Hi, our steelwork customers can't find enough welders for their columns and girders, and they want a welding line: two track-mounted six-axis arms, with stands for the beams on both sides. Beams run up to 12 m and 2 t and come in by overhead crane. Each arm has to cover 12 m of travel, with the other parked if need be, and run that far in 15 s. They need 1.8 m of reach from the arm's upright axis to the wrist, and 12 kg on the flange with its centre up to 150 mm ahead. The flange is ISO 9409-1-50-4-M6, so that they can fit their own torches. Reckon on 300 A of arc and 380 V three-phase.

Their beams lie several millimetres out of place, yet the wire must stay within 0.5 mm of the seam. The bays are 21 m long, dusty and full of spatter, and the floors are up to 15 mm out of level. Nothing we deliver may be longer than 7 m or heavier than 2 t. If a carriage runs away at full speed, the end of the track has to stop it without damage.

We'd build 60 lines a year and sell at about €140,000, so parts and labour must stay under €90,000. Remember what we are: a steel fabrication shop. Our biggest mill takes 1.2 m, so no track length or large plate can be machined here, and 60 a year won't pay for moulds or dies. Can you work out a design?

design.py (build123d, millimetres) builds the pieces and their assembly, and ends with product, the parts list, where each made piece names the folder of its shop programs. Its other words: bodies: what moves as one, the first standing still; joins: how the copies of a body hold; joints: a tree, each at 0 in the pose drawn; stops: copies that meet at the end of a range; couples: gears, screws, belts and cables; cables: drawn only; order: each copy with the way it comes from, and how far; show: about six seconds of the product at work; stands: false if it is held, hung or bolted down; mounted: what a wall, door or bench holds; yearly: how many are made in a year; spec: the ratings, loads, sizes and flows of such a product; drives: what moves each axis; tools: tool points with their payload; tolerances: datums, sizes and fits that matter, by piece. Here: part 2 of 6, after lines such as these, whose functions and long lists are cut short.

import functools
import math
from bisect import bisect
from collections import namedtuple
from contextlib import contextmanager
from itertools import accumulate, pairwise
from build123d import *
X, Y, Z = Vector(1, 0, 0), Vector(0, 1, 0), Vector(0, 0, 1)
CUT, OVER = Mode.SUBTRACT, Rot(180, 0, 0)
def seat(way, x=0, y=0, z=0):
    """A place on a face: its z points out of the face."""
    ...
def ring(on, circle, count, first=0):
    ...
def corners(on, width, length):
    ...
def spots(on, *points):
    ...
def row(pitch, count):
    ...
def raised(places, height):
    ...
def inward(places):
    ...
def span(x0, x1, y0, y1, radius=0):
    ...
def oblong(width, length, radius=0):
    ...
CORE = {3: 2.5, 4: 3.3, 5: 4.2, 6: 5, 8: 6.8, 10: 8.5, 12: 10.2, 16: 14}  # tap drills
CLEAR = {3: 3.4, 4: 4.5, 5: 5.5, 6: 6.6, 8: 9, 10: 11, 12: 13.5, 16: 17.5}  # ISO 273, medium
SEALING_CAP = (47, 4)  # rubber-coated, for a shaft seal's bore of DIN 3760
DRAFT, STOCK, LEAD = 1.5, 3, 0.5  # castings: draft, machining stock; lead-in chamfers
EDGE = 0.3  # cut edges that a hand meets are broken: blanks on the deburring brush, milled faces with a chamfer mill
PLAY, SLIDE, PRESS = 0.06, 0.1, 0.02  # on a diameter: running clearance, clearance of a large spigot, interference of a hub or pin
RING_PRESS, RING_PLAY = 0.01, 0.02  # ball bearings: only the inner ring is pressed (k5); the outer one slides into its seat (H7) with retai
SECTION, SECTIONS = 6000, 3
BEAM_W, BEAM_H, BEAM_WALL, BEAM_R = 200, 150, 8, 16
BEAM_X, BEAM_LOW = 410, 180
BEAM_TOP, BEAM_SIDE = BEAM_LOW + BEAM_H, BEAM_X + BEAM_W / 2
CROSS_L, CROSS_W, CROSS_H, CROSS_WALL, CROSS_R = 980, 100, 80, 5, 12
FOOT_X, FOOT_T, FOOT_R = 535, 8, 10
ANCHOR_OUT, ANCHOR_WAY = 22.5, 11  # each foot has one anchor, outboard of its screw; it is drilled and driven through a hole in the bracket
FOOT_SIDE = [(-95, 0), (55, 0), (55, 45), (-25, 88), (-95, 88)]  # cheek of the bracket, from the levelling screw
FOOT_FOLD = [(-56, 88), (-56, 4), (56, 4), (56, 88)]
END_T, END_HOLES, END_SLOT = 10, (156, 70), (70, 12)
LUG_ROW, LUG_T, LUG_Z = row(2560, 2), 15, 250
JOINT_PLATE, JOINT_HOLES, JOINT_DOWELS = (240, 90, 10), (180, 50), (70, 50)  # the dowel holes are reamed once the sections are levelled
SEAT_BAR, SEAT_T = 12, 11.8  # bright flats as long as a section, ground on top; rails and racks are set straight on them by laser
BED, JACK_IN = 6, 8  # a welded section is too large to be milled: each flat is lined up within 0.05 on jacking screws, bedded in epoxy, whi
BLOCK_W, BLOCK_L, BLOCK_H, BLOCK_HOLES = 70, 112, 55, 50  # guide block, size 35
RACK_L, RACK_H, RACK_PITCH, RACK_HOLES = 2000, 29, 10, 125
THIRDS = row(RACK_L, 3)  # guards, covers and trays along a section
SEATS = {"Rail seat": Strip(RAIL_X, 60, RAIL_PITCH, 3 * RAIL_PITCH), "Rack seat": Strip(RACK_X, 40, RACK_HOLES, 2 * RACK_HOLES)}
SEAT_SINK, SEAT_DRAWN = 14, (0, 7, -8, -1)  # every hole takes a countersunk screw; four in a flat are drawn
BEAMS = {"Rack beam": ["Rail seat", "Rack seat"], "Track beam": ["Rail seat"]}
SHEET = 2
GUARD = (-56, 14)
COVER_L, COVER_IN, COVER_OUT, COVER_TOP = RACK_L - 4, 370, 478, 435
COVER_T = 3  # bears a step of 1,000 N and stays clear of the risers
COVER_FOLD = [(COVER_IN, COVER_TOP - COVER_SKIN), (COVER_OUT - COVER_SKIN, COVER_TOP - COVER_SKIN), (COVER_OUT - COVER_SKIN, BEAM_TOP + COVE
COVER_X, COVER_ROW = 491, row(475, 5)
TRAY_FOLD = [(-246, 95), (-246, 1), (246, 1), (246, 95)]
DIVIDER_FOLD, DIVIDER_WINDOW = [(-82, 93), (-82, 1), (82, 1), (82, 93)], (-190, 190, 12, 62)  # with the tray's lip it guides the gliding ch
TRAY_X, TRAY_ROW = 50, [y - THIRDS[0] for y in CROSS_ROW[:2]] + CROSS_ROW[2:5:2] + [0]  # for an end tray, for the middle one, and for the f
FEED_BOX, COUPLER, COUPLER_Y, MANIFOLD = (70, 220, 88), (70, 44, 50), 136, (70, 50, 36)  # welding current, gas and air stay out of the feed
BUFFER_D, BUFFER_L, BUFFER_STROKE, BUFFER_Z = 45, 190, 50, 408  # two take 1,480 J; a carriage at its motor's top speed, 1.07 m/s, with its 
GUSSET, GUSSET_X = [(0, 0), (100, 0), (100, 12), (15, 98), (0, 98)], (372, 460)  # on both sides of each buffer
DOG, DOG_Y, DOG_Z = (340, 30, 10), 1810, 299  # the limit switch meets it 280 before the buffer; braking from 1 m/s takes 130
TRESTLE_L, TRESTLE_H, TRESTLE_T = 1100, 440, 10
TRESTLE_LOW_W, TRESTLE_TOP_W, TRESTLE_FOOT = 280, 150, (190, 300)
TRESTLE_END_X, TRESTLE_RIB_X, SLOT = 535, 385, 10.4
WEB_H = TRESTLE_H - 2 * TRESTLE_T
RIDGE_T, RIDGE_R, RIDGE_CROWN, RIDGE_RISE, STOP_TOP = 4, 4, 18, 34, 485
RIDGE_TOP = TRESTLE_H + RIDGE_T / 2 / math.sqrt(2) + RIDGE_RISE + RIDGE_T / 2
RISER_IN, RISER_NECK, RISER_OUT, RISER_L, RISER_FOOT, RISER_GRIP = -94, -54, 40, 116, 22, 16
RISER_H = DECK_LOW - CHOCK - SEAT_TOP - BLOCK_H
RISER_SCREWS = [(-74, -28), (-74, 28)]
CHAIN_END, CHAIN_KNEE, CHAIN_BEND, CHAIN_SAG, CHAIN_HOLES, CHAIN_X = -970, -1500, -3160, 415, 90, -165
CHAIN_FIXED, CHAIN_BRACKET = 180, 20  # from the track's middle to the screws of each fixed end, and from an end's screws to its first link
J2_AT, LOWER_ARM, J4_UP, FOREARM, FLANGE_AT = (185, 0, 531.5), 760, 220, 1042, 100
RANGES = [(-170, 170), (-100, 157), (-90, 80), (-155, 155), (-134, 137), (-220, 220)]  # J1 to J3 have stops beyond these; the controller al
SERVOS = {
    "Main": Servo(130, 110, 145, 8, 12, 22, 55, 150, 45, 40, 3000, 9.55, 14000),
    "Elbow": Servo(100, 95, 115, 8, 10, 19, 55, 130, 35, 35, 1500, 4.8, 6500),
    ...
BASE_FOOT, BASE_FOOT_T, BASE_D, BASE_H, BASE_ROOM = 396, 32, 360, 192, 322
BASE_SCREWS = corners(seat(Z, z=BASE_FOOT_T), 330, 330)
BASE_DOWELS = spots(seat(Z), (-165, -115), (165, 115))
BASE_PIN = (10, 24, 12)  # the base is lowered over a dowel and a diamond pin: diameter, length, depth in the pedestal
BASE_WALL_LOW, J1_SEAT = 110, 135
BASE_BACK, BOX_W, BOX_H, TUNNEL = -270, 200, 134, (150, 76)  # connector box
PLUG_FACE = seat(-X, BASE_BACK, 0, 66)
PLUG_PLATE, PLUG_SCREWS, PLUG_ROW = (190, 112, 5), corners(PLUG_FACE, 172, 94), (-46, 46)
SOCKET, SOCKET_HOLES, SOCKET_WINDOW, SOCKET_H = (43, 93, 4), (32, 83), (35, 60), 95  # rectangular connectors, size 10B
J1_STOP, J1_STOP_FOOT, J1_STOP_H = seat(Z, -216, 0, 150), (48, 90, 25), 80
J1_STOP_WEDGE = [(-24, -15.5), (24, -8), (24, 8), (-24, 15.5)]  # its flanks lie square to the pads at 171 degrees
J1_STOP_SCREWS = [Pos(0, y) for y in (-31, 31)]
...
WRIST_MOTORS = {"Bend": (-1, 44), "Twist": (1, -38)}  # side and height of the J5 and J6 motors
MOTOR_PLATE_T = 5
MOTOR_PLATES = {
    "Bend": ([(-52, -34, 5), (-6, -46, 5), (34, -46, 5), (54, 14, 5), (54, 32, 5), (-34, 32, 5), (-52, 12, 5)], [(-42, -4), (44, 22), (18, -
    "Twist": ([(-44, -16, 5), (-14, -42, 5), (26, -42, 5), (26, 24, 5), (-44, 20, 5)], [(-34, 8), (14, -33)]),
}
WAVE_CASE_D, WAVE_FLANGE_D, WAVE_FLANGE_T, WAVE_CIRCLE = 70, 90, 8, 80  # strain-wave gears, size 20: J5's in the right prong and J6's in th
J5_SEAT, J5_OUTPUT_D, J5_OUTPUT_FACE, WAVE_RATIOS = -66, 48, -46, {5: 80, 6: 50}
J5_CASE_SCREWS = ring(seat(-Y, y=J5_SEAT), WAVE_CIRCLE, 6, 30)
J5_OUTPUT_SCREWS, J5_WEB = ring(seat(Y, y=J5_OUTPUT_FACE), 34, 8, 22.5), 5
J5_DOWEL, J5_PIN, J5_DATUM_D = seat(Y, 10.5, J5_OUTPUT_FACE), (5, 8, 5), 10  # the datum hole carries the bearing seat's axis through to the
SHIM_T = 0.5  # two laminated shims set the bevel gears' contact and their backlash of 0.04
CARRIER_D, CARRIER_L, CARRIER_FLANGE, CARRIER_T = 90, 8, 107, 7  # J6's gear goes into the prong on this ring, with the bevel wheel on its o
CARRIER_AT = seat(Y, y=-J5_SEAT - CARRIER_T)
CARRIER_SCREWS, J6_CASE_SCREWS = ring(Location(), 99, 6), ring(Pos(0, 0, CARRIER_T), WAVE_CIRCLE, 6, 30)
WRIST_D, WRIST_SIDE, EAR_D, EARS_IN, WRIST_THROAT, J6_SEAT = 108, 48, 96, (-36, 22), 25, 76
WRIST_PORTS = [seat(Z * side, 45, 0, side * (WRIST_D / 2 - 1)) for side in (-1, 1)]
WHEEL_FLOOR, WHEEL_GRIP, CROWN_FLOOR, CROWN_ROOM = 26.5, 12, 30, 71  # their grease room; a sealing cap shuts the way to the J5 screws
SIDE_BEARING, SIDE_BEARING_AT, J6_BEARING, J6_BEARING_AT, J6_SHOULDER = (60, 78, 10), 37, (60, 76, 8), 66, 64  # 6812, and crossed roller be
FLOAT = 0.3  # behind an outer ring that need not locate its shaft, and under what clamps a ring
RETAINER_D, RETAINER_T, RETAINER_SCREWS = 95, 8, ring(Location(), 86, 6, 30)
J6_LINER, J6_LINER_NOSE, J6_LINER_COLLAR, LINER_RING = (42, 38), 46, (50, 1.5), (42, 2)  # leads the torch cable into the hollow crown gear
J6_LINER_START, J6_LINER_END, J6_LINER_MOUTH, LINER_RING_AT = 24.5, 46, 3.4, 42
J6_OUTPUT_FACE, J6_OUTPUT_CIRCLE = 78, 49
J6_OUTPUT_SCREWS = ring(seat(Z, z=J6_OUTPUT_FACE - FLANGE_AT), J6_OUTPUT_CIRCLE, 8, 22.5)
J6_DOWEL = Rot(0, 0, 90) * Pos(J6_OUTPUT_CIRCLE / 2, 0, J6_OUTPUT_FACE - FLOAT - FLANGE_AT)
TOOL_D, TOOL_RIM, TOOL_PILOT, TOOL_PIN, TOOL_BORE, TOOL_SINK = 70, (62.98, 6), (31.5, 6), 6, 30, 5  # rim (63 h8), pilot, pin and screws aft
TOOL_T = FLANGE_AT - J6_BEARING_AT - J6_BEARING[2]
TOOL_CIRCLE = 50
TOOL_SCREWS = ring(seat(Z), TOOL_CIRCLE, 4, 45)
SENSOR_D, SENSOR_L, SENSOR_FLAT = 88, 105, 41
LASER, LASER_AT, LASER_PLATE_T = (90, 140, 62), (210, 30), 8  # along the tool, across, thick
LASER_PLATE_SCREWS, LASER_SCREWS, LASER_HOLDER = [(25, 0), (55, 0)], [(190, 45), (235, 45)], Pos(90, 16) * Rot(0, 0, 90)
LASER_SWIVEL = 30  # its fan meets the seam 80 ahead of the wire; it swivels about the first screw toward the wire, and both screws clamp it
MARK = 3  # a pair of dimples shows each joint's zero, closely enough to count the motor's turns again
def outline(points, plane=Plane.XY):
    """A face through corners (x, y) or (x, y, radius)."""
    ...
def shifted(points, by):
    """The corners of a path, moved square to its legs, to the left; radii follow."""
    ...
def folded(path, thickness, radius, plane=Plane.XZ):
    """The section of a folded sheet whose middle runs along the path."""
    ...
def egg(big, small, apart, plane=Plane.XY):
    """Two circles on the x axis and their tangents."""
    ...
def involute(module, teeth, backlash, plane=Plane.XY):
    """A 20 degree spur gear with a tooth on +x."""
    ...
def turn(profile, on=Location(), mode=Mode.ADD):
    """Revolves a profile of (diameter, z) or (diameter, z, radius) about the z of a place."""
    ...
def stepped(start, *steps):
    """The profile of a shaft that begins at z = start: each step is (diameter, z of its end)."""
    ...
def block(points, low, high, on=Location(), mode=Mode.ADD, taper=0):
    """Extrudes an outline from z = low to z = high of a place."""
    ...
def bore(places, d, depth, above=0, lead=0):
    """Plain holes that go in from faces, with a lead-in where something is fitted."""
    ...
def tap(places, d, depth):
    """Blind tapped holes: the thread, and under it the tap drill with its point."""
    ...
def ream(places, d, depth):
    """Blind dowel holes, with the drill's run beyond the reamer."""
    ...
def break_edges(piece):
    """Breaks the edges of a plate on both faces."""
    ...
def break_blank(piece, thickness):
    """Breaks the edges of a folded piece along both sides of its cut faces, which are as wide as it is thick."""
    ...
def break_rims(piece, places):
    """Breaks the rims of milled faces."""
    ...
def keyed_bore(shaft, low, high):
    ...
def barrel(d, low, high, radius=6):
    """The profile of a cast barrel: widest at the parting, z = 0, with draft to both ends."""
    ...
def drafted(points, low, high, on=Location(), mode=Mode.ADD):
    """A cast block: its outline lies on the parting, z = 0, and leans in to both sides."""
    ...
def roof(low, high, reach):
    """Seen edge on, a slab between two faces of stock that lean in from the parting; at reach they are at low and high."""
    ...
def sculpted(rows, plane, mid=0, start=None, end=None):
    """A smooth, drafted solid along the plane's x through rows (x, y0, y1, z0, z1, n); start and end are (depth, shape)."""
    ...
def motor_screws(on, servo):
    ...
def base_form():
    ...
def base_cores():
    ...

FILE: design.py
def make_base():
    with BuildPart() as base:
        add(base_form())
        add(base_cores(), mode=CUT)
        block(oblong(700, 500), -10, 0, mode=CUT)
        bore([seat(Z, z=BASE_H)], BASE_D + 20, 0, 10)
        block(oblong(BOX_W + 20, 300), 0, 20, PLUG_FACE, CUT)
        bore([seat(Z, z=J1_SEAT + 3)], 220, 0, 10)
        bore([seat(Z, z=J1_SEAT + 3)], J1_CARRIER_D, 3, lead=LEAD)
        turn(span(sum(PAD_RING) - PAD_GROOVE[0], sum(PAD_RING) + PAD_GROOVE[0], J1_SEAT - PAD_GROOVE[1], J1_SEAT), mode=CUT)
        bore([seat(-Z, z=BASE_WALL_LOW)], 200, 0, 10)
        bore([seat(-Z, z=BASE_WALL_LOW)], TUBE_D, 30, lead=LEAD)
        bore(J1_CARRIER_SCREWS, CLEAR[12], 0, J1_SEAT - BASE_WALL_LOW)
        tap(TUBE_SCREWS, 5, 12)
        bore(BASE_SCREWS, 34, 0, 10)
        bore(BASE_SCREWS, CLEAR[16], BASE_FOOT_T)
        bore(inward(BASE_DOWELS), BASE_PIN[0], BASE_FOOT_T + STOCK, lead=LEAD)
        block(oblong(J1_STOP_FOOT[0] + 10, J1_STOP_FOOT[1] + 10), 0, 10, J1_STOP, CUT)
        tap([J1_STOP * p for p in J1_STOP_SCREWS], 12, 24)
        tap(PLUG_SCREWS, 5, 13)
        break_rims(base, [seat(Z, z=BASE_H), J1_STOP, PLUG_FACE])
        dimples("Base")
    return base.part


def barrel_seat(joint, way=-Y, y=0):
    """A place on the axis of J2 in the turret, or of J3 in the elbow."""
    x, _, z = J2_AT if joint == 2 else (0, 0, 0)
    return seat(way, x, y, z)


def case_screws(joint):
    c = CYCLO[joint]
    return ring(barrel_seat(joint, y=c.seat), c.circle, c.count, 180 / c.count)


def barrel_ports(joint):
    return [barrel_seat(joint, y=6) * Rot(0, 0, 90 - angle) * seat(X, CYCLO[joint].barrel / 2) for angle in BARREL_PORTS[joint]]


def grease_ports(places):
    bore(places, 8, GREASE_THREAD, 2)
    bore(places, CORE[8], GREASE_DEPTH)


def cast_barrel(joint):
    """The barrel that holds a cycloidal reducer, with the two lugs that end the joint's swing; each lies square to its pad there."""
    c, (radius, angle) = CYCLO[joint], STOP_LUGS[joint]
    near = STOP_LUG[1] / 2 + STOP_PAD[1] + STOP_ROOT * math.tan(math.radians(DRAFT))
    turn(barrel(c.barrel, -c.back - STOCK, -BARREL_FACE + STOCK), barrel_seat(joint))
    for side, end in zip((1, -1), sorted(angle + (limit if joint == 2 else -limit) for limit in RANGES[joint - 1])):
        lug = span(c.barrel / 2 - 28, radius + STOP_LUG[0] / 2 + 2, *sorted((side * near, side * (near + BARREL_LUG))), 4)
        for height in (-20, -BARREL_FACE - 2):
            block(lug, 0, height, barrel_seat(joint) * Rot(0, 0, 90 - end + side * STOP_BEYOND), taper=DRAFT)


def barrel_core(joint):
    """It leaves more stock at the root of the mouth's rim, so that the rim freezes from its free end."""
    c = CYCLO[joint]
    mouth, inner, neck, floor = c.flange + 4 - 2 * STOCK, c.case - 2 * STOCK, INPUT_SEAL[1] - 14, BARREL_WALL[joint] - c.back
    with BuildPart() as core:
        turn([(0, -c.back - 30), (neck - 3, -c.back - 30), (neck, floor), (inner - 14, floor, 8), (inner - 14, -c.seat - c.depth), (inner, -c.seat - c.depth), (inner, -c.seat + STOCK), (mouth - 10, -c.seat + STOCK, 3), (mouth, -BARREL_FACE + STOCK + 2), (mouth - 4, -BARREL_FACE + 30), (0, -BARREL_FACE + 30)], barrel_seat(joint))
    return core.part


def machine_barrel(joint):
    c = CYCLO[joint]
    servo, back = SERVOS[c.motor], barrel_seat(joint, Y, c.back)
    bore([barrel_seat(joint, y=BARREL_FACE)], c.barrel + 10, 0, 10)
    bore([barrel_seat(joint, y=BARREL_FACE)], c.flange + 4, c.seat - BARREL_FACE)
    bore([barrel_seat(joint, y=c.seat)], c.case, c.depth + 3, lead=1)
    screw, length = CYCLO_SCREW[joint]
    tap(case_screws(joint), screw, length - c.flange_t + 3)
    bore([back], c.barrel + 2, 0, 30)
    bore([back], servo.pilot, 4, lead=LEAD)
    bore([back], INPUT_SEAL[1], 4 + INPUT_SEAL[2])
    bore([back], INPUT_SEAL[1] - 8, BARREL_WALL[joint] + 2)
    tap(motor_screws(back, c.motor), servo.screw, MOTOR_THREAD[joint])
    grease_ports(barrel_ports(joint))


def turret_form():
    x0, x1, y0, y1 = TURRET_PAD
    with BuildPart() as pad:
        block(roof(224, J1_MOTOR.position.Z + 2, y1), x0, x1, Plane.ZY.location * Pos(0, 0, -x0 - x1))
        extrude(outline([(x0, 0, 10), (x0 + 4, y0, 16), (x1 - 2, y0, 8), (x1, 0), (x1 - 4, y1, 8), (x0 + 28, y1, 16), (x0 + 2, 60, 40)], Plane.XY.offset(200)), 100, mode=Mode.INTERSECT)
    with BuildPart() as form:
        turn(BELL)
        block(roof(TURRET_SEAT - 2, 400, 130), -300, 300, Plane.ZY.location, Mode.INTERSECT)
        drafted(J1_LUG, -J1_LUG_W / 2, J1_LUG_W / 2, seat(-Y))
        add(pad.part)
        add(sculpted(UPRIGHT, Plane.ZX))
        for boss in clamp_screws([TURRET_CLAMP]):
            turn(barrel(22, 0, 32 + STOCK, 2), boss * Pos(0, 0, -32))
        cast_barrel(2)
    return form.part


def turret_cores():
    low, high = J1_ROOM_Z
    with BuildPart() as gears:
        turn([(0, 140), (J1_CASE_D - 12, 152), (J1_CASE_D - 2 * STOCK, TURRET_SEAT), (J1_CASE_D - 2 * STOCK, low - STOCK), (J1_ROOM_D, low - STOCK), (J1_ROOM_D, high - STOCK, 4), (0, high - STOCK)])
    with BuildPart() as upright:
        add(sculpted(UPRIGHT_ROOM, Plane.ZX, start=(24, "dome"), end=(26, "dome")))
        sill, lintel, half = UPRIGHT_WINDOW
        drafted(span(-10, 110, sill, lintel, 18), -half, half, seat(-Y))
    return [barrel_core(2), gears.part, upright.part]


def make_turret():
    x0, x1, y0, y1 = TURRET_PAD
    low, high = J1_ROOM_Z
    with BuildPart() as turret:
        add(turret_form())
        add(turret_cores(), mode=CUT)
        machine_barrel(2)
        bore([seat(-Z, z=TURRET_SEAT)], 280, 0, 10)
        bore([seat(-Z, z=TURRET_SEAT)], J1_CASE_D, low - TURRET_SEAT, lead=1)
        bore([seat(-Z, z=high)], J1_ROOF_D, 0, 5)
        bore([seat(-Z, z=high)], J1_SEAL[1], J1_SEAL[2], lead=LEAD)
        bore([seat(-Z, z=high)], TUBE_D + 4, 30)
        tap(J1_CASE_SCREWS, 10, 21)
        block(span(x0 - 5, x1 + 5, y0 - 5, y1 + 5), J1_MOTOR.position.Z, J1_MOTOR.position.Z + 10, mode=CUT)
        bore([J1_MOTOR], SERVOS["Main"].pilot, 4, lead=LEAD)
        bore([J1_MOTOR], J1_POCKET_D, J1_MOTOR.position.Z - low + 1)
        tap(motor_screws(J1_MOTOR, "Main"), 8, 15)
        tap(SPOOL_SCREWS, 8, 17)
        bore(clamp_screws([TURRET_CLAMP]), 26, 0, 10)
        tap(clamp_screws([TURRET_CLAMP]), 6, 12)
        grease_ports(J1_PORTS)
        bore(J1_PADS[:1], 8, J1_LUG_W)
        break_rims(turret, [J1_MOTOR])
        dimples("Turret")
    return turret.part


def hub_seat(joint, way, y):
    return seat(way, 0, y, HUBS[joint].z)


def output_screws(joint):
    return ring(hub_seat(joint, -Y, OUTPUT_FACE), CYCLO[joint].out_circle, CYCLO[joint].out_count)


def hub_screws(joint):
    return ring(hub_seat(joint, -Y, ARM_OUTSIDE), HUBS[joint].circle, 4, 45)


def output_dowel(joint):
    return hub_seat(joint, -Y, OUTPUT_FACE) * Pos(CYCLO[joint].out_circle / 2 - 18, 0)


def stop_lug(joint):
    """The root of the lower arm's lug: x points away from the joint, and the lug stands toward -z."""
    radius, angle = STOP_LUGS[joint]
    return hub_seat(joint, -Y, STOP_ROOT) * Rot(0, 0, 90 - angle) * Pos(radius, 0)


def stop_pads():
    return [stop_lug(joint) * Pos(0, side * STOP_LUG[1] / 2) * Rot(-side * DRAFT, 0, 0) * seat(Y * side, z=-STOP_PAD_AT) for joint in HUBS for side in (-1, 1)]


def zero_marks(piece):
    lean = math.tan(math.radians(DRAFT))
    beside_lug = lambda joint: barrel_seat(joint, y=-38) * Rot(0, 0, 90 - STOP_LUGS[joint][1]) * seat(X, CYCLO[joint].barrel / 2 - 38 * lean)
    return {
        "Base": [seat(Y, 0, BASE_D / 2 - 186 * lean, 183)],
        "Turret": [seat(Y, 0, BELL[3][0] / 2, 206), beside_lug(2)],
        "Lower arm": [stop_lug(joint) * seat(-Z, -10, 0, -STOP_LUG[2]) for joint in HUBS],
        "Elbow housing": [beside_lug(3), seat(Z, J4_FRONT - 7, 0, J4_UP + J4_OUTSIDE[0])],
        "Forearm": [seat(Z, TUBE_REAR + 9, 0, FLANGE_D / 2)],
        "Wrist fork": [seat(X, 63.5, PRONG_IN + 4)],
        "Wrist body": [seat(Y, J6_SEAT - 6, WRIST_SIDE), seat(Z, J6_SEAT - 20, 0, WRIST_D / 2)],
        "Tool flange": [seat(Y, 0, TOOL_D / 2, -9.5)],
    }[piece]


def dimples(piece):
    bore(zero_marks(piece), MARK, 2, 2)


def clamp_screws(seats=CLAMP_SEATS):
    return [p for on in seats for p in spots(on, (-CLAMP_HOLES / 2, 0), (CLAMP_HOLES / 2, 0))]


def lower_arm_form():
    with BuildPart() as form:
        add(sculpted(ARM_ROWS, Plane.ZX, ARM_MID, (122, "z"), (83, "z")))
        for joint, hub in HUBS.items():
            turn(barrel(hub.d, ARM_OUTSIDE - STOCK - ARM_MID, LINK_FACE + STOCK - ARM_MID, 3), hub_seat(joint, Y, ARM_MID))
            drafted(oblong(*STOP_LUG[:2], 2), -STOP_LUG[2], 0, stop_lug(joint))
        for on in CLAMP_SEATS:
            drafted(oblong(CLAMP_HOLES + 22, 32, 12), 0, 24 + STOCK, on * Pos(0, 0, -24))
    return form.part


def lower_arm_cores():
    with BuildPart() as core:
        add(sculpted(ARM_ROOM, Plane.ZX, ARM_MID))
        for joint, hub in HUBS.items():
            floor = CYCLO[joint].wall + STOCK
            turn([(0, floor), (hub.pocket, floor, 5), (hub.pocket, 95), (hub.pocket - 3, 135), (0, 135)], hub_seat(joint, -Y, OUTPUT_FACE))
        for z in ARM_PORTS:
            turn(barrel(PORT_D, 0, 55, 0), seat(Y, PORT_X, ARM_MID + 20, z))
        bore(clamp_screws(), 18, 22)
    return [core.part]


def make_lower_arm():
    with BuildPart() as arm:
        add(lower_arm_form())
        add(lower_arm_cores(), mode=CUT)
        for joint, hub in HUBS.items():
            c = CYCLO[joint]
            bore([hub_seat(joint, Y, LINK_FACE)], hub.d + 4, 0, 10)
            bore([hub_seat(joint, Y, LINK_FACE)], c.output, LINK_FACE - OUTPUT_FACE, lead=LEAD)
            bore([hub_seat(joint, -Y, ARM_OUTSIDE)], hub.d + 6, 0, 10)
            bore(raised([hub_seat(joint, -Y, OUTPUT_FACE)], c.wall), hub.pocket - 4, 0, 10)
            bore(output_screws(joint), CLEAR[c.out_screw], 0, c.wall)
            bore([output_dowel(joint)], OUTPUT_DOWEL[0], 0, c.wall)
            tap(hub_screws(joint), 5, 10)
            break_rims(arm, [hub_seat(joint, Y, LINK_FACE), hub_seat(joint, -Y, ARM_OUTSIDE)])
        tap(stop_pads(), 8, 10)
        dimples("Lower arm")
        for on in CLAMP_SEATS:
            block(oblong(120, 60), 0, 10, on, CUT)
        break_rims(arm, CLAMP_SEATS)
        tap(clamp_screws(), 6, 12)
        bore(ARM_VENTS, CLEAR[6], 20, 10)
    return arm.part


J4_AXIS = Pos(0, 0, J4_UP)


def elbow_form():
    with BuildPart() as housing:
        extrude(egg(*J4_OUTSIDE, J4_OFFSET, Plane(seat(X, J4_BACK - 10, 0, J4_UP))), J4_FRONT - J4_BACK + 20, dir=X)
        block(roof(J4_BACK - 2, J4_FRONT + 2, 108), 0, 400, mode=Mode.INTERSECT)
    with BuildPart() as form:
        cast_barrel(3)
        add(sculpted(NECK, NECK_PLANE))
        add(housing.part)
        turn(barrel(SEALING_CAP[0] + 18, 0, NECK_PORT.position.Y + STOCK, 3), NECK_PORT * Pos(0, 0, -NECK_PORT.position.Y))
        turn(barrel(26, 0, 14, 2), ELBOW_HOLDER * Pos(0, 0, -14))
        drafted(span(FEEDER_PAD.position.X - STOCK, -40, 46, 86, 4), -36, 36, seat(-Y))
    return form.part


def elbow_cores():
    with BuildPart() as core:
        extrude(egg(*J4_ROOM, J4_OFFSET, Plane(seat(X, J4_BACK - 40, 0, J4_UP))), J4_WALL - STOCK - J4_BACK + 40, dir=X)
        block(roof(J4_BACK - 35, 400, 95), 0, 400, mode=Mode.INTERSECT)
        inner = J4_CASE_D - 2 * STOCK
        turn([(0, J4_WALL - 10), (J4_PASSAGE - 6, J4_WALL - 10), (J4_PASSAGE - 6, J4_SEAT + STOCK), (inner, J4_SEAT + STOCK), (inner, J4_FRONT + 25), (0, J4_FRONT + 38)], J4_AXIS * seat(X))
    with BuildPart() as neck:
        add(sculpted(NECK_ROOM, NECK_PLANE))
        turn(barrel(SEALING_CAP[0] - 4, 0, 90, 0), NECK_PORT * Pos(0, 0, -40))
    return [barrel_core(3), core.part, neck.part]


def make_elbow():
    with BuildPart() as elbow:
        add(elbow_form())
        add(elbow_cores(), mode=CUT)
        machine_barrel(3)
        back, front = J4_AXIS * seat(-X, J4_BACK), J4_AXIS * seat(X, J4_FRONT)
        extrude(egg(J4_OUTSIDE[0] + 3, J4_OUTSIDE[1] + 3, J4_OFFSET, Plane(back)), 20, dir=-X, mode=CUT)
        block(oblong(300, 300), 0, 10, front, CUT)
        bore([front], J4_CASE_D, J4_FRONT - J4_SEAT, lead=LEAD)
        bore([front], J4_PASSAGE, J4_FRONT - J4_WALL + STOCK)
        bore([J4_AXIS * seat(-X, J4_WALL)], 2 * J4_ROOM[0] - 4, 0, 5)
        bore([J4_AXIS * p for p in J4_CASE_SCREWS], CLEAR[5], 0, J4_SEAT - J4_WALL)
        tap([J4_AXIS * p for p in J4_PLATE_SCREWS], 5, 15)
        ream([J4_AXIS * p for p in J4_DOWELS], 4, DOWEL_IN)
        block(oblong(100, 44), 0, 10, FEEDER_PAD, CUT)
        tap(FEEDER_PAD_SCREWS, 8, 17)
        bore([NECK_PORT], SEALING_CAP[0] + 22, 0, 10)
        break_rims(elbow, [back, front, NECK_PORT])
        bore([NECK_PORT], SEALING_CAP[0], 28, lead=LEAD)
        tap([ELBOW_HOLDER], 5, 10)
        grease_ports([J4_AXIS * p for p in J4_PORTS])
        dimples("Elbow housing")
    return elbow.part


def forearm_form():
    with BuildPart() as form:
        add(sculpted(FOREARM_ROWS, Plane.XZ))
        for side in (-1, 1):
            loft([outline(shifted(FOREARM_RECESS, -out), Plane(seat(-Y, y=side * (FOREARM_FLOOR + out)))) for out in (0, 8)], ruled=True, mode=CUT)
        for face, way in ((TUBE_REAR, 1), (TUBE_FRONT, -1)):
            turn([(0, -8), (FLANGE_D, -8), (FLANGE_D, FLANGE_T + 2), (NECK_D + 2, FLANGE_T + 5), (NECK_D - 16, FLANGE_T + 14), (0, FLANGE_T + 14)], seat(X * way, face))
        block(roof(TUBE_REAR - 2, TUBE_FRONT + 2, FLANGE_D / 2), -100, 100, mode=Mode.INTERSECT)
    return form.part


def forearm_cores():
    with BuildPart() as core:
        add(sculpted(FOREARM_ROOM, Plane.XZ))
        block(roof(FOREARM_ROOM[0][0] + 3, FOREARM_ROOM[-1][0] - 3, 40), -100, 100, mode=Mode.INTERSECT)
    return [core.part]


def make_forearm():
    with BuildPart() as tube:
        add(forearm_form())
        add(forearm_cores(), mode=CUT)
        for on in (seat(-X, TUBE_REAR), seat(X, TUBE_FRONT)):
            bore([on], FLANGE_D + 10, 0, 10)
            turn([(NECK_D, -FLANGE_T), (FLANGE_D + 10, -FLANGE_T), (FLANGE_D + 10, -FLANGE_T - 10), (NECK_D, -FLANGE_T - 10)], on, CUT)
            break_rims(tube, [on, on * Pos(0, 0, -FLANGE_T)])
        bore([seat(-X, TUBE_REAR)], J4_OUTPUT_D, J4_OUTPUT_FACE - TUBE_REAR, lead=LEAD)
        bore([seat(X, TUBE_FRONT)], SPIGOT_D, SPIGOT_L + 1, lead=LEAD)
        bore(J4_OUTPUT_SCREWS, 6, FLANGE_T)
        bore(inward(raised(DRIVER_HOLES, J4_OUTPUT_FACE - TUBE_REAR - FLANGE_T)), DRIVER_HOLE, FLANGE_T, lead=EDGE)
        bore([Pos(FOREARM, 0) * p for p in FORK_SCREWS], CLEAR[6], 0, FLANGE_T)
        bore([FOREARM_HOLDER], 5, 12)
        dimples("Forearm")
    return tube.part


def wrist_motor(servo):
    """The face on which the J5 or the J6 motor's plate lies; its x runs along the arm."""
    side, height = WRIST_MOTORS[servo]
    return seat(Y * side, -math.sqrt(BELT_SPAN ** 2 - height ** 2), side * FORK_SIDE, height)


def plate_screws(servo):
    return spots(wrist_motor(servo), *MOTOR_PLATES[servo][1])


def cover_screws(side):
    return [seat(Y * side, x, side * FORK_SIDE, z) for x, z in COVER_SCREWS]


def fork_form():
    with BuildPart() as form:
        for side in (-1, 1):
            loft([outline(shifted(FORK_OUTLINE, -out), Plane(seat(-Y, y=side * y))) for y, out in FORK_CROWN])
    return form.part


def fork_cores():
    with BuildPart() as core:
        drafted(span(FORK_THROAT, 90, -90, 114, 16), -PRONG_IN, PRONG_IN, seat(-Y))
        block(FORK_ROOM, -60, 60, seat(-Y))
        turn([(0, FORK_REAR - 48), (72, FORK_REAR - 38), (72, FORK_REAR + 40), (56, FORK_REAR + 40), (56, FORK_THROAT + 5), (0, FORK_THROAT + 5)], seat(X))
    return [core.part]


CARRIER_SEAT = CARRIER_AT * Pos(0, 0, -SHIM_T)


def fork_side_stock(side):
    """What is milled off a side of the fork: its stock, and a chamfer round its rim."""
    with BuildPart() as stock:
        block(oblong(900, 300), -STOCK, 10, seat(Y * side, y=side * FORK_SIDE))
        loft([outline(shifted(FORK_OUTLINE, EDGE - down), Plane(seat(-Y, y=side * (FORK_SIDE - down)))) for down in (0, STOCK)], ruled=True, mode=CUT)
    return stock.part


def make_fork():
    with BuildPart() as fork:
        add(fork_form())
        add(fork_cores(), mode=CUT)
        for side in (-1, 1):
            add(fork_side_stock(side), mode=CUT)
            tap(cover_screws(side), 4, 9)
        turn([(0, SPIGOT_L), (SPIGOT_D - SLIDE, SPIGOT_L), (SPIGOT_D - SLIDE, 0), (260, 0), (260, 15), (0, 15)], seat(-X, FORK_REAR), CUT)
        tap(FORK_SCREWS, 6, 12)
        bore([seat(-Y, y=-FORK_SIDE)], WAVE_FLANGE_D + 2, J5_SEAT + FORK_SIDE)
        bore([seat(-Y, y=J5_SEAT)], WAVE_CASE_D, 20, lead=LEAD)
        tap(J5_CASE_SCREWS, 4, 10)
        bore([CARRIER_SEAT], CARRIER_FLANGE + 1, 0, 20)
        bore([CARRIER_SEAT], CARRIER_D, 12, lead=LEAD)
        bore([CARRIER_SEAT * p for p in CARRIER_SCREWS], 4, 12)
        for servo in WRIST_MOTORS:
            frame = SERVOS[servo].frame
            block(oblong(frame + 10, frame + 4, 5), -16, 0, wrist_motor(servo), CUT)
            tap(plate_screws(servo), 4, 9)
        dimples("Wrist fork")
    return fork.part


def wrist_form():
    with BuildPart() as form:
        turn([(0, 2), (WRIST_D - 22, 12), (WRIST_D, 34, 30), (WRIST_D, J6_SEAT + 8), (0, J6_SEAT + 8)], seat(X))
        block(roof(-100, J6_SEAT + 2, WRIST_D / 2), -100, 100, mode=Mode.INTERSECT)
        turn(barrel(EAR_D, -WRIST_SIDE - STOCK, WRIST_SIDE + STOCK, 4), seat(-Y))
        block(oblong(300, 2 * (WRIST_SIDE + STOCK)), -100, 100, mode=Mode.INTERSECT)
        turn(barrel(SIDE_BEARING[1] - 2 * STOCK, 0, WRIST_SIDE - WHEEL_FLOOR, 3), seat(-Y, y=WRIST_SIDE + STOCK), CUT)
    return form.part


def wrist_cores():
    with BuildPart() as core:
        drafted(span(-68, WRIST_THROAT, -72, 72, 8), *EARS_IN, seat(Y))
        neck, room, floor = J6_LINER_NOSE - 2 * STOCK, CROWN_ROOM - 2 * STOCK, CROWN_FLOOR + STOCK
        turn([(0, 20), (neck, 20), (neck, floor), (room, floor), (room, J6_SEAT + 25), (0, J6_SEAT + 34)], seat(X))
    return [core.part]


def make_wrist():
    with BuildPart() as wrist:
        add(wrist_form())
        add(wrist_cores(), mode=CUT)
        for side in (-1, 1):
            block(oblong(300, 200), 0, 10, seat(Y * side, y=side * WRIST_SIDE), CUT)
        bore([seat(X, J6_SEAT)], WRIST_D + 10, 0, 10)
        break_rims(wrist, [seat(X, J6_SEAT)])
        bore([seat(X, J6_SEAT)], J6_BEARING[1] + RING_PLAY, J6_SEAT - J6_BEARING_AT, lead=LEAD)
        bore([seat(X, J6_SEAT)], CROWN_ROOM, J6_SEAT - CROWN_FLOOR)
        bore([seat(X, CROWN_FLOOR)], J6_LINER_NOSE, CROWN_FLOOR - J6_LINER_START + FLOAT, lead=LEAD)
        tap([seat(X, J6_SEAT) * p for p in RETAINER_SCREWS], 4, 10)
        bore([seat(-Y, y=-WRIST_SIDE)], J5_OUTPUT_D, WRIST_SIDE + J5_OUTPUT_FACE, lead=LEAD)
        bore(J5_OUTPUT_SCREWS, CLEAR[5], 0, 12)
        bore([J5_DOWEL], J5_PIN[0], 0, 12)
        bore([seat(Y, y=WRIST_SIDE)], SIDE_BEARING[1] + RING_PLAY, WRIST_SIDE - WHEEL_FLOOR, lead=LEAD)
        bore([seat(Y, y=WHEEL_FLOOR)], SEALING_CAP[0], WHEEL_FLOOR - J5_OUTPUT_FACE - J5_WEB, lead=LEAD)
        bore([seat(Y, y=J5_OUTPUT_FACE)], J5_DATUM_D, 0, J5_WEB)
        grease_ports(WRIST_PORTS)
        dimples("Wrist body")
    return wrist.part


def riser_form():
    parting = Pos(0, 0, -STOCK)
    with BuildPart() as form:
        drafted(span(RISER_IN, RISER_OUT, -RISER_L / 2, RISER_L / 2, 8), 0, RISER_FOOT + STOCK, parting)
        drafted(span(RISER_IN, RISER_NECK, -RISER_L / 2, RISER_L / 2, 8), 0, RISER_H + 2 * STOCK, parting)
        block([(RISER_NECK - 5, RISER_FOOT - 2), (RISER_NECK + 9, RISER_FOOT - 2), (RISER_NECK - 5, RISER_FOOT + 12)], -40, 40, seat(-Y))
    return form.part


def make_riser():
    """Reaches from a guide block round the cover's lip up to the deck."""
    with BuildPart() as riser:
        add(riser_form())
        block(oblong(300, 200), -10, 0, mode=CUT)
        block(oblong(300, 200), RISER_H, RISER_H + 10, mode=CUT)
        holes = corners(seat(Z, z=RISER_GRIP), BLOCK_HOLES, BLOCK_HOLES)
        bore(holes, 15, 0, 10)
        bore(holes, CLEAR[8], RISER_GRIP)
        tap(spots(seat(Z, z=RISER_H), *RISER_SCREWS), 12, 24)
    return riser.part


# ================================================================ arm: turned, milled, cut and printed pieces
def set_screw(d, radius, z, angle=0):
    """The mouth of a radial set screw."""
    return Rot(0, 0, angle) * seat(X, radius, 0, z)


def make_cable_tube():
    with BuildPart() as tube:
        turn([(TUBE_BORE + 2, -TUBE_FLANGE_T), (TUBE_FLANGE, -TUBE_FLANGE_T), (TUBE_FLANGE, 0), (TUBE_D - 0.03, 0), (TUBE_D - 0.03, TUBE_L - 3), (TUBE_D - 2, TUBE_L), (TUBE_BORE + 2, TUBE_L), (TUBE_BORE, TUBE_L - 1), (TUBE_BORE, 1 - TUBE_FLANGE_T)])
        turn(span(TUBE_RING[0], TUBE_D + 1, TUBE_RING_AT - TUBE_GROOVE / 2, TUBE_RING_AT + TUBE_GROOVE / 2), mode=CUT)
        bore([Pos(0, 0, -BASE_WALL_LOW) * p for p in TUBE_SCREWS], CLEAR[5], 0, TUBE_FLANGE_T)
    return tube.part


Pinion = namedtuple("Pinion", "module teeth width hub hub_l shaft screw")
PINIONS = {1: Pinion(J1_MODULE, J1_TEETH[0], J1_GEAR_W, 40, 16, SERVOS["Main"].shaft, 6), 4: Pinion(J4_MODULE, J4_TEETH[0], J4_GEAR_W, 30, 12, SERVOS["Roll"].shaft, 4)}
BACKLASH = 0.08


def pinion_screw(joint):
    return set_screw(PINIONS[joint].screw, PINIONS[joint].hub / 2, -PINIONS[joint].hub_l / 2, 90)

def make_pinion(joint):
    p = PINIONS[joint]
    with BuildPart() as pinion:
        extrude(involute(p.module, p.teeth, BACKLASH), p.width)
        turn(stepped(-p.hub_l, (p.hub, 0)))
        keyed_bore(p.shaft, -p.hub_l, p.width)
        bore([seat(-Z, z=-p.hub_l)], p.shaft, 2, lead=LEAD)
        bore([pinion_screw(joint)], p.screw, p.hub / 2)
    return pinion.part


def make_j1_stop():
    length, width, foot = J1_STOP_FOOT
    with BuildPart() as stop:
        block(oblong(length, width), 0, foot)
        block(J1_STOP_WEDGE, foot, J1_STOP_H)
        bore(J1_STOP_SCREWS, CLEAR[12], 0, foot)
    return stop.part


def make_plug_plate():
    with BuildPart() as plate:
        block(oblong(*PLUG_PLATE[:2], 8), 0, PLUG_PLATE[2])
        bore([PLUG_FACE.inverse() * p for p in PLUG_SCREWS], CLEAR[5], 0, PLUG_PLATE[2])
        for x in PLUG_ROW:
            block(oblong(*SOCKET_WINDOW, 3), 0, PLUG_PLATE[2], Pos(x, 0), CUT)
            bore(corners(Pos(x, 0), *SOCKET_HOLES), 4, 0, PLUG_PLATE[2])
        bore(BATTERY_SCREWS, CLEAR[4], 0, PLUG_PLATE[2])
    return plate.part


BATTERY_SCREWS = [Pos(0, y) for y in (-22, 22)]
SPOOL_FACE = seat(Y, 0, SPOOL_FOLD[-1][0] + BRACKET_T / 2)
SPOOL_SEAT = SPOOL_FACE * Pos(SPOOL_AT[0], -SPOOL_AT[1])
GUIDE_SEAT = SPOOL_FACE * Pos(GUIDE_AT[0], -GUIDE_AT[1])
GUIDE_SCREWS = [Pos(0, y) for y in (-25, 25)]


def make_spool_bracket(dressed=True):
    x, z = GUIDE_AT
    with BuildPart() as bracket:
        extrude(folded(SPOOL_FOLD, BRACKET_T, BRACKET_R, Plane.YZ), 400, both=True)
        block([(-150, -1), (-42, -1), (-42, 140, 20), (x + 40, z + 45, 10), (x - 40, z + 45, 10), (x - 40, z - 45, 10), (-150, 75, 20)], -200, 0, seat(-Y), Mode.INTERSECT)
        if dressed:
            break_blank(bracket, BRACKET_T)
        bore([Pos(0, 0, -J1_MOTOR.position.Z) * p for p in SPOOL_SCREWS], CLEAR[8], 0, BRACKET_T)
        bore([SPOOL_SEAT], CLEAR[10], BRACKET_T)
        bore([GUIDE_SEAT * p for p in GUIDE_SCREWS], CLEAR[6], BRACKET_T)
    return bracket.part


def make_hub_cover(joint):
    with BuildPart() as cover:
        turn(stepped(0, (HUBS[joint].cover, HUB_COVER_T)))
        bore(ring(Location(), HUBS[joint].circle, 4, 45), CLEAR[5], 0, HUB_COVER_T)
    return cover.part


J4_PLATE_FACE = seat(-X, J4_BACK)
J4_PLATE_MOTOR = seat(Z, J4_OFFSET, 0, J4_PLATE_T)


def in_j4_plate(places):
    return [J4_PLATE_FACE.inverse() * p for p in places]


def make_j4_plate():
    with BuildPart() as plate:
        extrude(egg(*J4_PLATE, J4_OFFSET), J4_PLATE_T)
        bore([seat(-Z)], J4_BEARING[1] + RING_PLAY, J4_BEARING[2] + FLOAT, lead=LEAD)
        bore([seat(-Z)], J4_BEARING[1] - 4, J4_BEARING[2] + 1)
        bore([seat(Z, z=J4_PLATE_T)], J4_LINER_GUIDE, J4_PLATE_T, lead=LEAD)
        bore([J4_PLATE_MOTOR], SERVOS["Roll"].pilot, J4_PLATE_T, lead=LEAD)
        bore(motor_screws(J4_PLATE_MOTOR, "Roll"), 5, J4_PLATE_T)
        bore(in_j4_plate(J4_PLATE_SCREWS), CLEAR[5], 0, J4_PLATE_T)
        ream([p * Rot(180, 0, 0) for p in in_j4_plate(J4_DOWELS)], 4, DOWEL_L - DOWEL_IN + 1)
    return plate.part


J4_SHAFT_END, J4_SOCKET_D, J4_SOCKET_L, J4_SHANK_D = J4_SEAT - 2 - J4_GEAR_X, 56, 14, 44
J4_SHOULDER = J4_BACK - J4_GEAR_X
J4_SHAFT_SCREWS = [set_screw(5, J4_SOCKET_D / 2, J4_SHAFT_END - J4_SOCKET_L / 2, a) for a in (0, 90)]


def make_j4_gear():
    """The hollow shaft from the J4 spur stage to the wave generator."""
    with BuildPart() as gear:
        turn(stepped(J4_SHOULDER - J4_BEARING[2], (J4_BEARING[0] + RING_PRESS, J4_SHOULDER), (J4_SHANK_D, J4_SHAFT_END - J4_SOCKET_L - 4), (J4_SOCKET_D, J4_SHAFT_END)))
        chamfer(gear.edges().filter_by(GeomType.CIRCLE).sort_by(Axis.Z)[0], LEAD)
        extrude(involute(J4_MODULE, J4_TEETH[1], BACKLASH), J4_GEAR_W)
        bore([seat(Z, z=J4_SHAFT_END)], J4_BORE, 200)
        bore([seat(Z, z=J4_SHAFT_END)], J4_WAVE_D, J4_SOCKET_L, lead=LEAD)
        bore(J4_SHAFT_SCREWS, 5, 10)
    return gear.part


def make_j4_liner():
    """From the gear's output back through wave generator and gear shaft into the motor plate; both mouths are rounded."""
    (outside, inside), (flange, thick), end = J4_LINER, J4_LINER_FLANGE, J4_BACK - J4_PLATE_T - J4_OUTPUT_FACE - 2
    with BuildPart() as liner:
        turn([(inside, end, 1.4), (outside, end, 0.5), (outside, -2), (J4_WAVE_D + 0.6, -2), (J4_WAVE_D + 0.6, 0), (flange, 0), (flange, thick), (inside, thick, 3.5)])
        bore([seat(X, J4_OUTPUT_FACE).inverse() * p for p in J4_LINER_SCREWS], CLEAR[4], 0, thick)
    return liner.part


def make_feeder_gusset():
    with BuildPart() as gusset:
        block(FEEDER_GUSSET, 0, BRACKET_T)
    return gusset.part


def make_feeder_bracket():
    with BuildPart() as bracket:
        extrude(folded(FEEDER_FOLD, BRACKET_T, BRACKET_R), FEEDER_BRACKET_W / 2, both=True)
        bore(FEEDER_PAD_SCREWS, CLEAR[8], 0, BRACKET_T)
        bore(FEEDER_SCREWS, CLEAR[6], 0, BRACKET_T)
    return bracket.part


def make_motor_plate(servo):
    """Slides on its slots to tension the belt."""
    shape, slots = MOTOR_PLATES[servo]
    with BuildPart() as plate:
        block(shape, 0, MOTOR_PLATE_T)
        bore([Location()], SERVOS[servo].pilot, 0, MOTOR_PLATE_T)
        bore(motor_screws(Location(), servo), SERVOS[servo].screw, 0, MOTOR_PLATE_T)
        with BuildSketch():
            with Locations(*slots):
                SlotCenterToCenter(4, 5)
        extrude(amount=MOTOR_PLATE_T, mode=CUT)
    return plate.part


FORK_HOLDER = seat(-Y, y=-FORK_SIDE) * Pos(*COVER_HOLDER, COVER_CROWN[-1][0]) * Rot(0, 0, 90)


def make_belt_cover(side):
    with BuildPart() as cover:
        loft([outline(shifted(COVER_OUTLINE, inward), Plane.XY.offset(z)) for z, inward in COVER_CROWN])
        room = [(-1, 0), *((z - COVER_WALL * (k + 1) / 3, inward) for k, (z, inward) in enumerate(COVER_CROWN[1:]))]
        loft([outline(shifted(COVER_OUTLINE, inward + COVER_WALL), Plane.XY.offset(z)) for z, inward in room], mode=CUT)
        for at in COVER_SCREWS:
            turn(stepped(0, (13, COVER_CROWN[-1][0] - 2.5)), Pos(at))
        bore([Pos(*at, COVER_BOSS) for at in COVER_SCREWS], 8.5, 0, 30)
        bore([Pos(at) for at in COVER_SCREWS], CLEAR[4], 0, COVER_BOSS)
        if side > 0:
            mirror(about=Plane.XZ, mode=Mode.REPLACE)
        else:
            bore([Pos(COVER_HOLDER)], CLEAR[5], 0, 30)
    return cover.part


def make_carrier():
    spigot = CARRIER_D - 0.02
    with BuildPart() as carrier:
        turn([(0, -CARRIER_L), (spigot - 2 * LEAD, -CARRIER_L), (spigot, LEAD - CARRIER_L), (spigot, 0), (CARRIER_FLANGE, 0), (CARRIER_FLANGE, CARRIER_T), (0, CARRIER_T)])
        bore([seat(Z, z=CARRIER_T)], WAVE_CASE_D, CARRIER_T + CARRIER_L, lead=LEAD)
        bore(J6_CASE_SCREWS, 4, CARRIER_T + CARRIER_L)
        bore(CARRIER_SCREWS, CLEAR[4], 0, CARRIER_T)
    return carrier.part


RETAINER_SPIGOT, RETAINER_IN = J6_BEARING[1] - SLIDE, J6_BEARING_AT + J6_BEARING[2] - J6_SEAT


def make_retainer():
    """Its spigot clamps the outer ring of the J6 bearing."""
    with BuildPart() as retainer:
        turn([(CROWN_ROOM, RETAINER_IN), (RETAINER_SPIGOT - 2 * LEAD, RETAINER_IN), (RETAINER_SPIGOT, RETAINER_IN + LEAD), (RETAINER_SPIGOT, FLOAT), (RETAINER_D, FLOAT), (RETAINER_D, RETAINER_T - EDGE), (RETAINER_D - 2 * EDGE, RETAINER_T), (CROWN_ROOM, RETAINER_T)])
        bore(RETAINER_SCREWS, CLEAR[4], 0, RETAINER_T)
    return retainer.part


def make_j6_liner():
    """Pressed into the wrist's throat up to its collar, with a rounded mouth; its far end lies in an O-ring in the crown gear."""
    (outside, inside), (collar, thick), nose = J6_LINER, J6_LINER_COLLAR, J6_LINER_NOSE + SLIDE / 2
    with BuildPart() as liner:
        turn([(nose - 1, J6_LINER_START), (nose, J6_LINER_START + LEAD), (nose, CROWN_FLOOR), (collar, CROWN_FLOOR), (collar, CROWN_FLOOR + thick), (outside, CROWN_FLOOR + thick),
              (outside, J6_LINER_END - 1.5), (outside - 1.5, J6_LINER_END), (inside, J6_LINER_END), (inside, J6_LINER_START, J6_LINER_MOUTH)])
    return liner.part


TOOL_PIN_AT = Pos(TOOL_CIRCLE / 2, 0)


def make_tool_flange():
    """Screwed to the crown gear's hub; its collar clamps the inner ring of the J6 bearing."""
    with BuildPart() as flange:
        turn([(0, -TOOL_T), (J6_SHOULDER, -TOOL_T), (J6_SHOULDER, 1 - TOOL_T), (TOOL_D, 1 - TOOL_T), (TOOL_D, -TOOL_RIM[1]), (TOOL_RIM[0], -TOOL_RIM[1]), (TOOL_RIM[0], -LEAD), (TOOL_RIM[0] - 2 * LEAD, 0), (0, 0)])
        bore([seat(-Z, z=-TOOL_T)], J6_BEARING[0], TOOL_T + J6_OUTPUT_FACE - FLANGE_AT, lead=LEAD)
        bore([seat(Z)], *TOOL_PILOT, lead=LEAD)
        bore([seat(Z)], TOOL_BORE, TOOL_T)
        tap(TOOL_SCREWS, 6, 12)
        ream([TOOL_PIN_AT], TOOL_PIN, 6)
        bore([J6_DOWEL], 4, 0, TOOL_T)
        bore(J6_OUTPUT_SCREWS, CLEAR[4], 0, TOOL_T)
        bore(raised(J6_OUTPUT_SCREWS, FLANGE_AT - J6_OUTPUT_FACE - TOOL_SINK), 8, 0, TOOL_SINK)
        dimples("Tool flange")
    return flange.part


LASER_FACE = Plane((-SENSOR_FLAT, 0, 0), x_dir=Z, z_dir=-X).location


def make_laser_bracket():
    pivot, clamp = LASER_SCREWS
    with BuildPart() as bracket:
        block([(10, -18, 6), (72, -18, 20), (160, 10, 20), (252, 10, 6), (252, 68, 6), (168, 68, 20), (68, 18, 20), (10, 18, 6)], 0, LASER_PLATE_T)
        bore([Pos(p) for p in (*LASER_PLATE_SCREWS, pivot)], CLEAR[5], 0, LASER_PLATE_T)
        bore([LASER_HOLDER], 5, 0, LASER_PLATE_T)
        with BuildSketch():
            SlotArc(Edge.make_circle(clamp[0] - pivot[0], Plane((*pivot, 0)), -LASER_SWIVEL, 5), 6)
        extrude(amount=LASER_PLATE_T, mode=CUT)
    return bracket.part


# ================================================================ track
def tube(width, height, wall, radius, length, plane):
    extrude(outline(oblong(width, height, radius), plane), length / 2, both=True)
    extrude(outline(oblong(width - 2 * wall, height - 2 * wall, radius - wall), plane), length / 2, both=True, mode=CUT)


BEAM_COVER_SCREWS = [seat(Z, COVER_X - BEAM_X, third + y, BEAM_H / 2) for third in THIRDS for y in COVER_ROW]
BEAM_JOINT_SCREWS, BEAM_JOINT_DOWELS = ([seat(X, BEAM_W / 2, end * (SECTION - along) / 2, z) for end in (-1, 1) for z in row(across, 2)] for along, across in (JOINT_HOLES, JOINT_DOWELS))
CROSS_SCREWS = [seat(Z, x, 0, CROSS_H / 2) for x in (-TRAY_X, TRAY_X)]


def pitched(length, pitch):
    """The holes along a rail or a rack, half a pitch from each end."""
    return [seat(Z, 0, y) for y in row(pitch, length // pitch)]


def holding_screws(name):
    """Where a flat is screwed to the beam; beside each lie two tapped holes for the jacking screws."""
    apart = SEATS[name].held_every
    return [seat(Z, 0, y) for y in row(apart, SECTION // apart - 1)]


def seat_screws(beam):
    return [Pos(SEATS[name].x - BEAM_X, 0, BEAM_H / 2) * p for name in BEAMS[beam] for p in holding_screws(name)]


def make_beam(name):
    with BuildPart() as beam:
        tube(BEAM_W, BEAM_H, BEAM_WALL, BEAM_R, SECTION, Plane.XZ)
        bore(BEAM_COVER_SCREWS + seat_screws(name), 6, BEAM_WALL + 4)
        bore(BEAM_JOINT_SCREWS + BEAM_JOINT_DOWELS, 8, BEAM_WALL + 4)
    return beam.part


def make_cross_member():
    with BuildPart() as member:
        tube(CROSS_W, CROSS_H, CROSS_WALL, CROSS_R, CROSS_L, Plane.YZ)
        bore(CROSS_SCREWS, 5, CROSS_WALL + 1)
    return member.part


def make_foot_bracket():
    with BuildPart() as bracket:
        extrude(folded(FOOT_FOLD, FOOT_T, FOOT_R, Plane.YZ), 100, both=True)
        extrude(outline(FOOT_SIDE, Plane.XZ), 100, both=True, mode=Mode.INTERSECT)
        bore([Location()], CLEAR[16], 0, FOOT_T)
        bore([Pos(ANCHOR_OUT, 0)], ANCHOR_WAY, 0, FOOT_T)
    return bracket.part


def jacking_holes(name):
    return [p * Pos(x, 0) for p in holding_screws(name) for x in row(SEATS[name].width - 2 * JACK_IN, 2)]


def make_strip(name):
    """The flat that a rail or the rack is screwed to."""
    s = SEATS[name]
    with BuildPart() as strip:
        block(oblong(s.width, SECTION), -SEAT_T, 0)
        bore(pitched(SECTION, s.pitch), 8, SEAT_T)
        bore(holding_screws(name), CLEAR[6], SEAT_T, lead=(SEAT_SINK - CLEAR[6]) / 2)
        bore(jacking_holes(name), 5, SEAT_T)
    return strip.part


GUARD_SCREWS = pitched(RACK_L, RACK_HOLES)


def make_plate(shape, thickness, holes=(), d=0, dressed=False):
    with BuildPart() as plate:
        block(shape, 0, thickness)
        if holes:
            bore(holes, d, 0, thickness)
        if dressed:
            break_edges(plate)
    return plate.part


STOP_X, STOP_H = (COVER_IN + COVER_OUT) / 2, COVER_TOP - BEAM_TOP
STOP_BUFFER = Pos(0, BUFFER_Z - BEAM_TOP)
make_end_stop = functools.partial(make_plate, span((COVER_IN - COVER_OUT) / 2, (COVER_OUT - COVER_IN) / 2, 0, STOP_H, 4), END_T, [STOP_BUFFER], 12)
make_gusset = functools.partial(make_plate, GUSSET, END_T)
make_lug = functools.partial(make_plate, [(0, -50), (72, -22, 28), (72, 42, 28), (0, 42)], LUG_T, [Pos(40, 8)], 30)
make_dog = functools.partial(make_plate, oblong(*DOG[:2], 5), DOG[2], dressed=True)
make_rack_guard = functools.partial(make_plate, span(*GUARD, 1 - RACK_L / 2, RACK_L / 2 - 1, 2), SHEET, GUARD_SCREWS, CLEAR[8], dressed=True)
COVER_HOLES = [seat(Z, COVER_X, y, BEAM_TOP) for y in COVER_ROW]
TRAY_HOLES = [seat(Z, x, y) for y in TRAY_ROW for x in (-TRAY_X, TRAY_X)]
CHAIN_FIXINGS = [seat(Z, CHAIN_X + x, y) for y in (-CHAIN_FIXED, CHAIN_FIXED) for x in row(CHAIN_HOLES, 2)]
BOX_FIXINGS = TRAY_HOLES[8:]
COUPLER_FIXINGS = [Pos(0, y) * p for y in (-COUPLER_Y, COUPLER_Y) for p in BOX_FIXINGS]
JOINT_PLATE_SCREWS, JOINT_PLATE_DOWELS = corners(Location(), *JOINT_HOLES), corners(Location(), *JOINT_DOWELS)


def make_end_plate():
    with BuildPart() as plate:
        block(oblong(BEAM_W, BEAM_H, 4), 0, END_T)
        bore(corners(Location(), *END_HOLES), CLEAR[12], 0, END_T)
        block(oblong(*END_SLOT, 5), 0, END_T, mode=CUT)
    return plate.part


def make_joint_plate():
    with BuildPart() as plate:
        block(oblong(*JOINT_PLATE[:2], 8), 0, JOINT_PLATE[2])
        bore(JOINT_PLATE_SCREWS, CLEAR[8], 0, JOINT_PLATE[2])
        bore(JOINT_PLATE_DOWELS, 8, 0, JOINT_PLATE[2])
    return plate.part


def make_folded(path, holes, d, window=None, thickness=SHEET, dressed=True):
    with BuildPart() as sheet:
        extrude(folded(path, thickness, thickness), COVER_L / 2, both=True)
        bore(holes, d, 0, thickness)
        if dressed:
            break_blank(sheet, thickness)
        if window:
            block(span(*window, 12), -BEAM_X, BEAM_X, seat(X), CUT)
    return sheet.part


make_rail_cover = functools.partial(make_folded, COVER_FOLD, COVER_HOLES, 7, thickness=COVER_T)
make_tray = functools.partial(make_folded, TRAY_FOLD, TRAY_HOLES + COUPLER_FIXINGS + CHAIN_FIXINGS, CLEAR[6])
make_divider = functools.partial(make_folded, DIVIDER_FOLD, TRAY_HOLES + COUPLER_FIXINGS, CLEAR[6], DIVIDER_WINDOW)


# ================================================================ trestle
def cheek(height):
    """The trapezium of the trestle's ribs and ends, up to that height over the foot."""
    half = TRESTLE_LOW_W / 2 - (TRESTLE_LOW_W - TRESTLE_TOP_W) / 2 * height / (WEB_H + TRESTLE_T)
    return [(-half, height), (-TRESTLE_LOW_W / 2, 0), (TRESTLE_LOW_W / 2, 0), (half, height)]


TRESTLE_INSIDE = 2 * TRESTLE_END_X - TRESTLE_T
make_trestle_end = functools.partial(make_plate, cheek(WEB_H + TRESTLE_T), TRESTLE_T, dressed=True)
make_trestle_stop = functools.partial(make_plate, cheek(WEB_H + TRESTLE_T) + [(TRESTLE_TOP_W / 2, STOP_TOP, 5), (-TRESTLE_TOP_W / 2, STOP_TOP, 5)], TRESTLE_T, dressed=True)
make_trestle_top = functools.partial(make_plate, oblong(TRESTLE_INSIDE, TRESTLE_TOP_W), TRESTLE_T, dressed=True)
make_trestle_bar = functools.partial(make_plate, span(-TRESTLE_INSIDE / 2, TRESTLE_INSIDE / 2, 0, RIDGE_TOP - RIDGE_T - TRESTLE_H), TRESTLE_T, dressed=True)  # bears the ridge's crown under a flange's edge
make_trestle_foot = functools.partial(make_plate, oblong(*TRESTLE_FOOT, 6), TRESTLE_T, [Pos(0, y) for y in row(220, 2)], CLEAR[16], dressed=True)


def make_trestle_web():
    with BuildPart() as web:
        block(span(-TRESTLE_INSIDE / 2, TRESTLE_INSIDE / 2, 0, WEB_H), 0, TRESTLE_T)
        for x in (-TRESTLE_RIB_X, TRESTLE_RIB_X):
            block(span(x - SLOT / 2, x + SLOT / 2, WEB_H / 2, WEB_H), 0, TRESTLE_T, mode=CUT)
    return web.part


def make_trestle_rib():
    with BuildPart() as rib:
        block(cheek(WEB_H), 0, TRESTLE_T)
        break_edges(rib)
        block(span(-SLOT / 2, SLOT / 2, 0, WEB_H / 2), 0, TRESTLE_T, mode=CUT)
    return rib.part
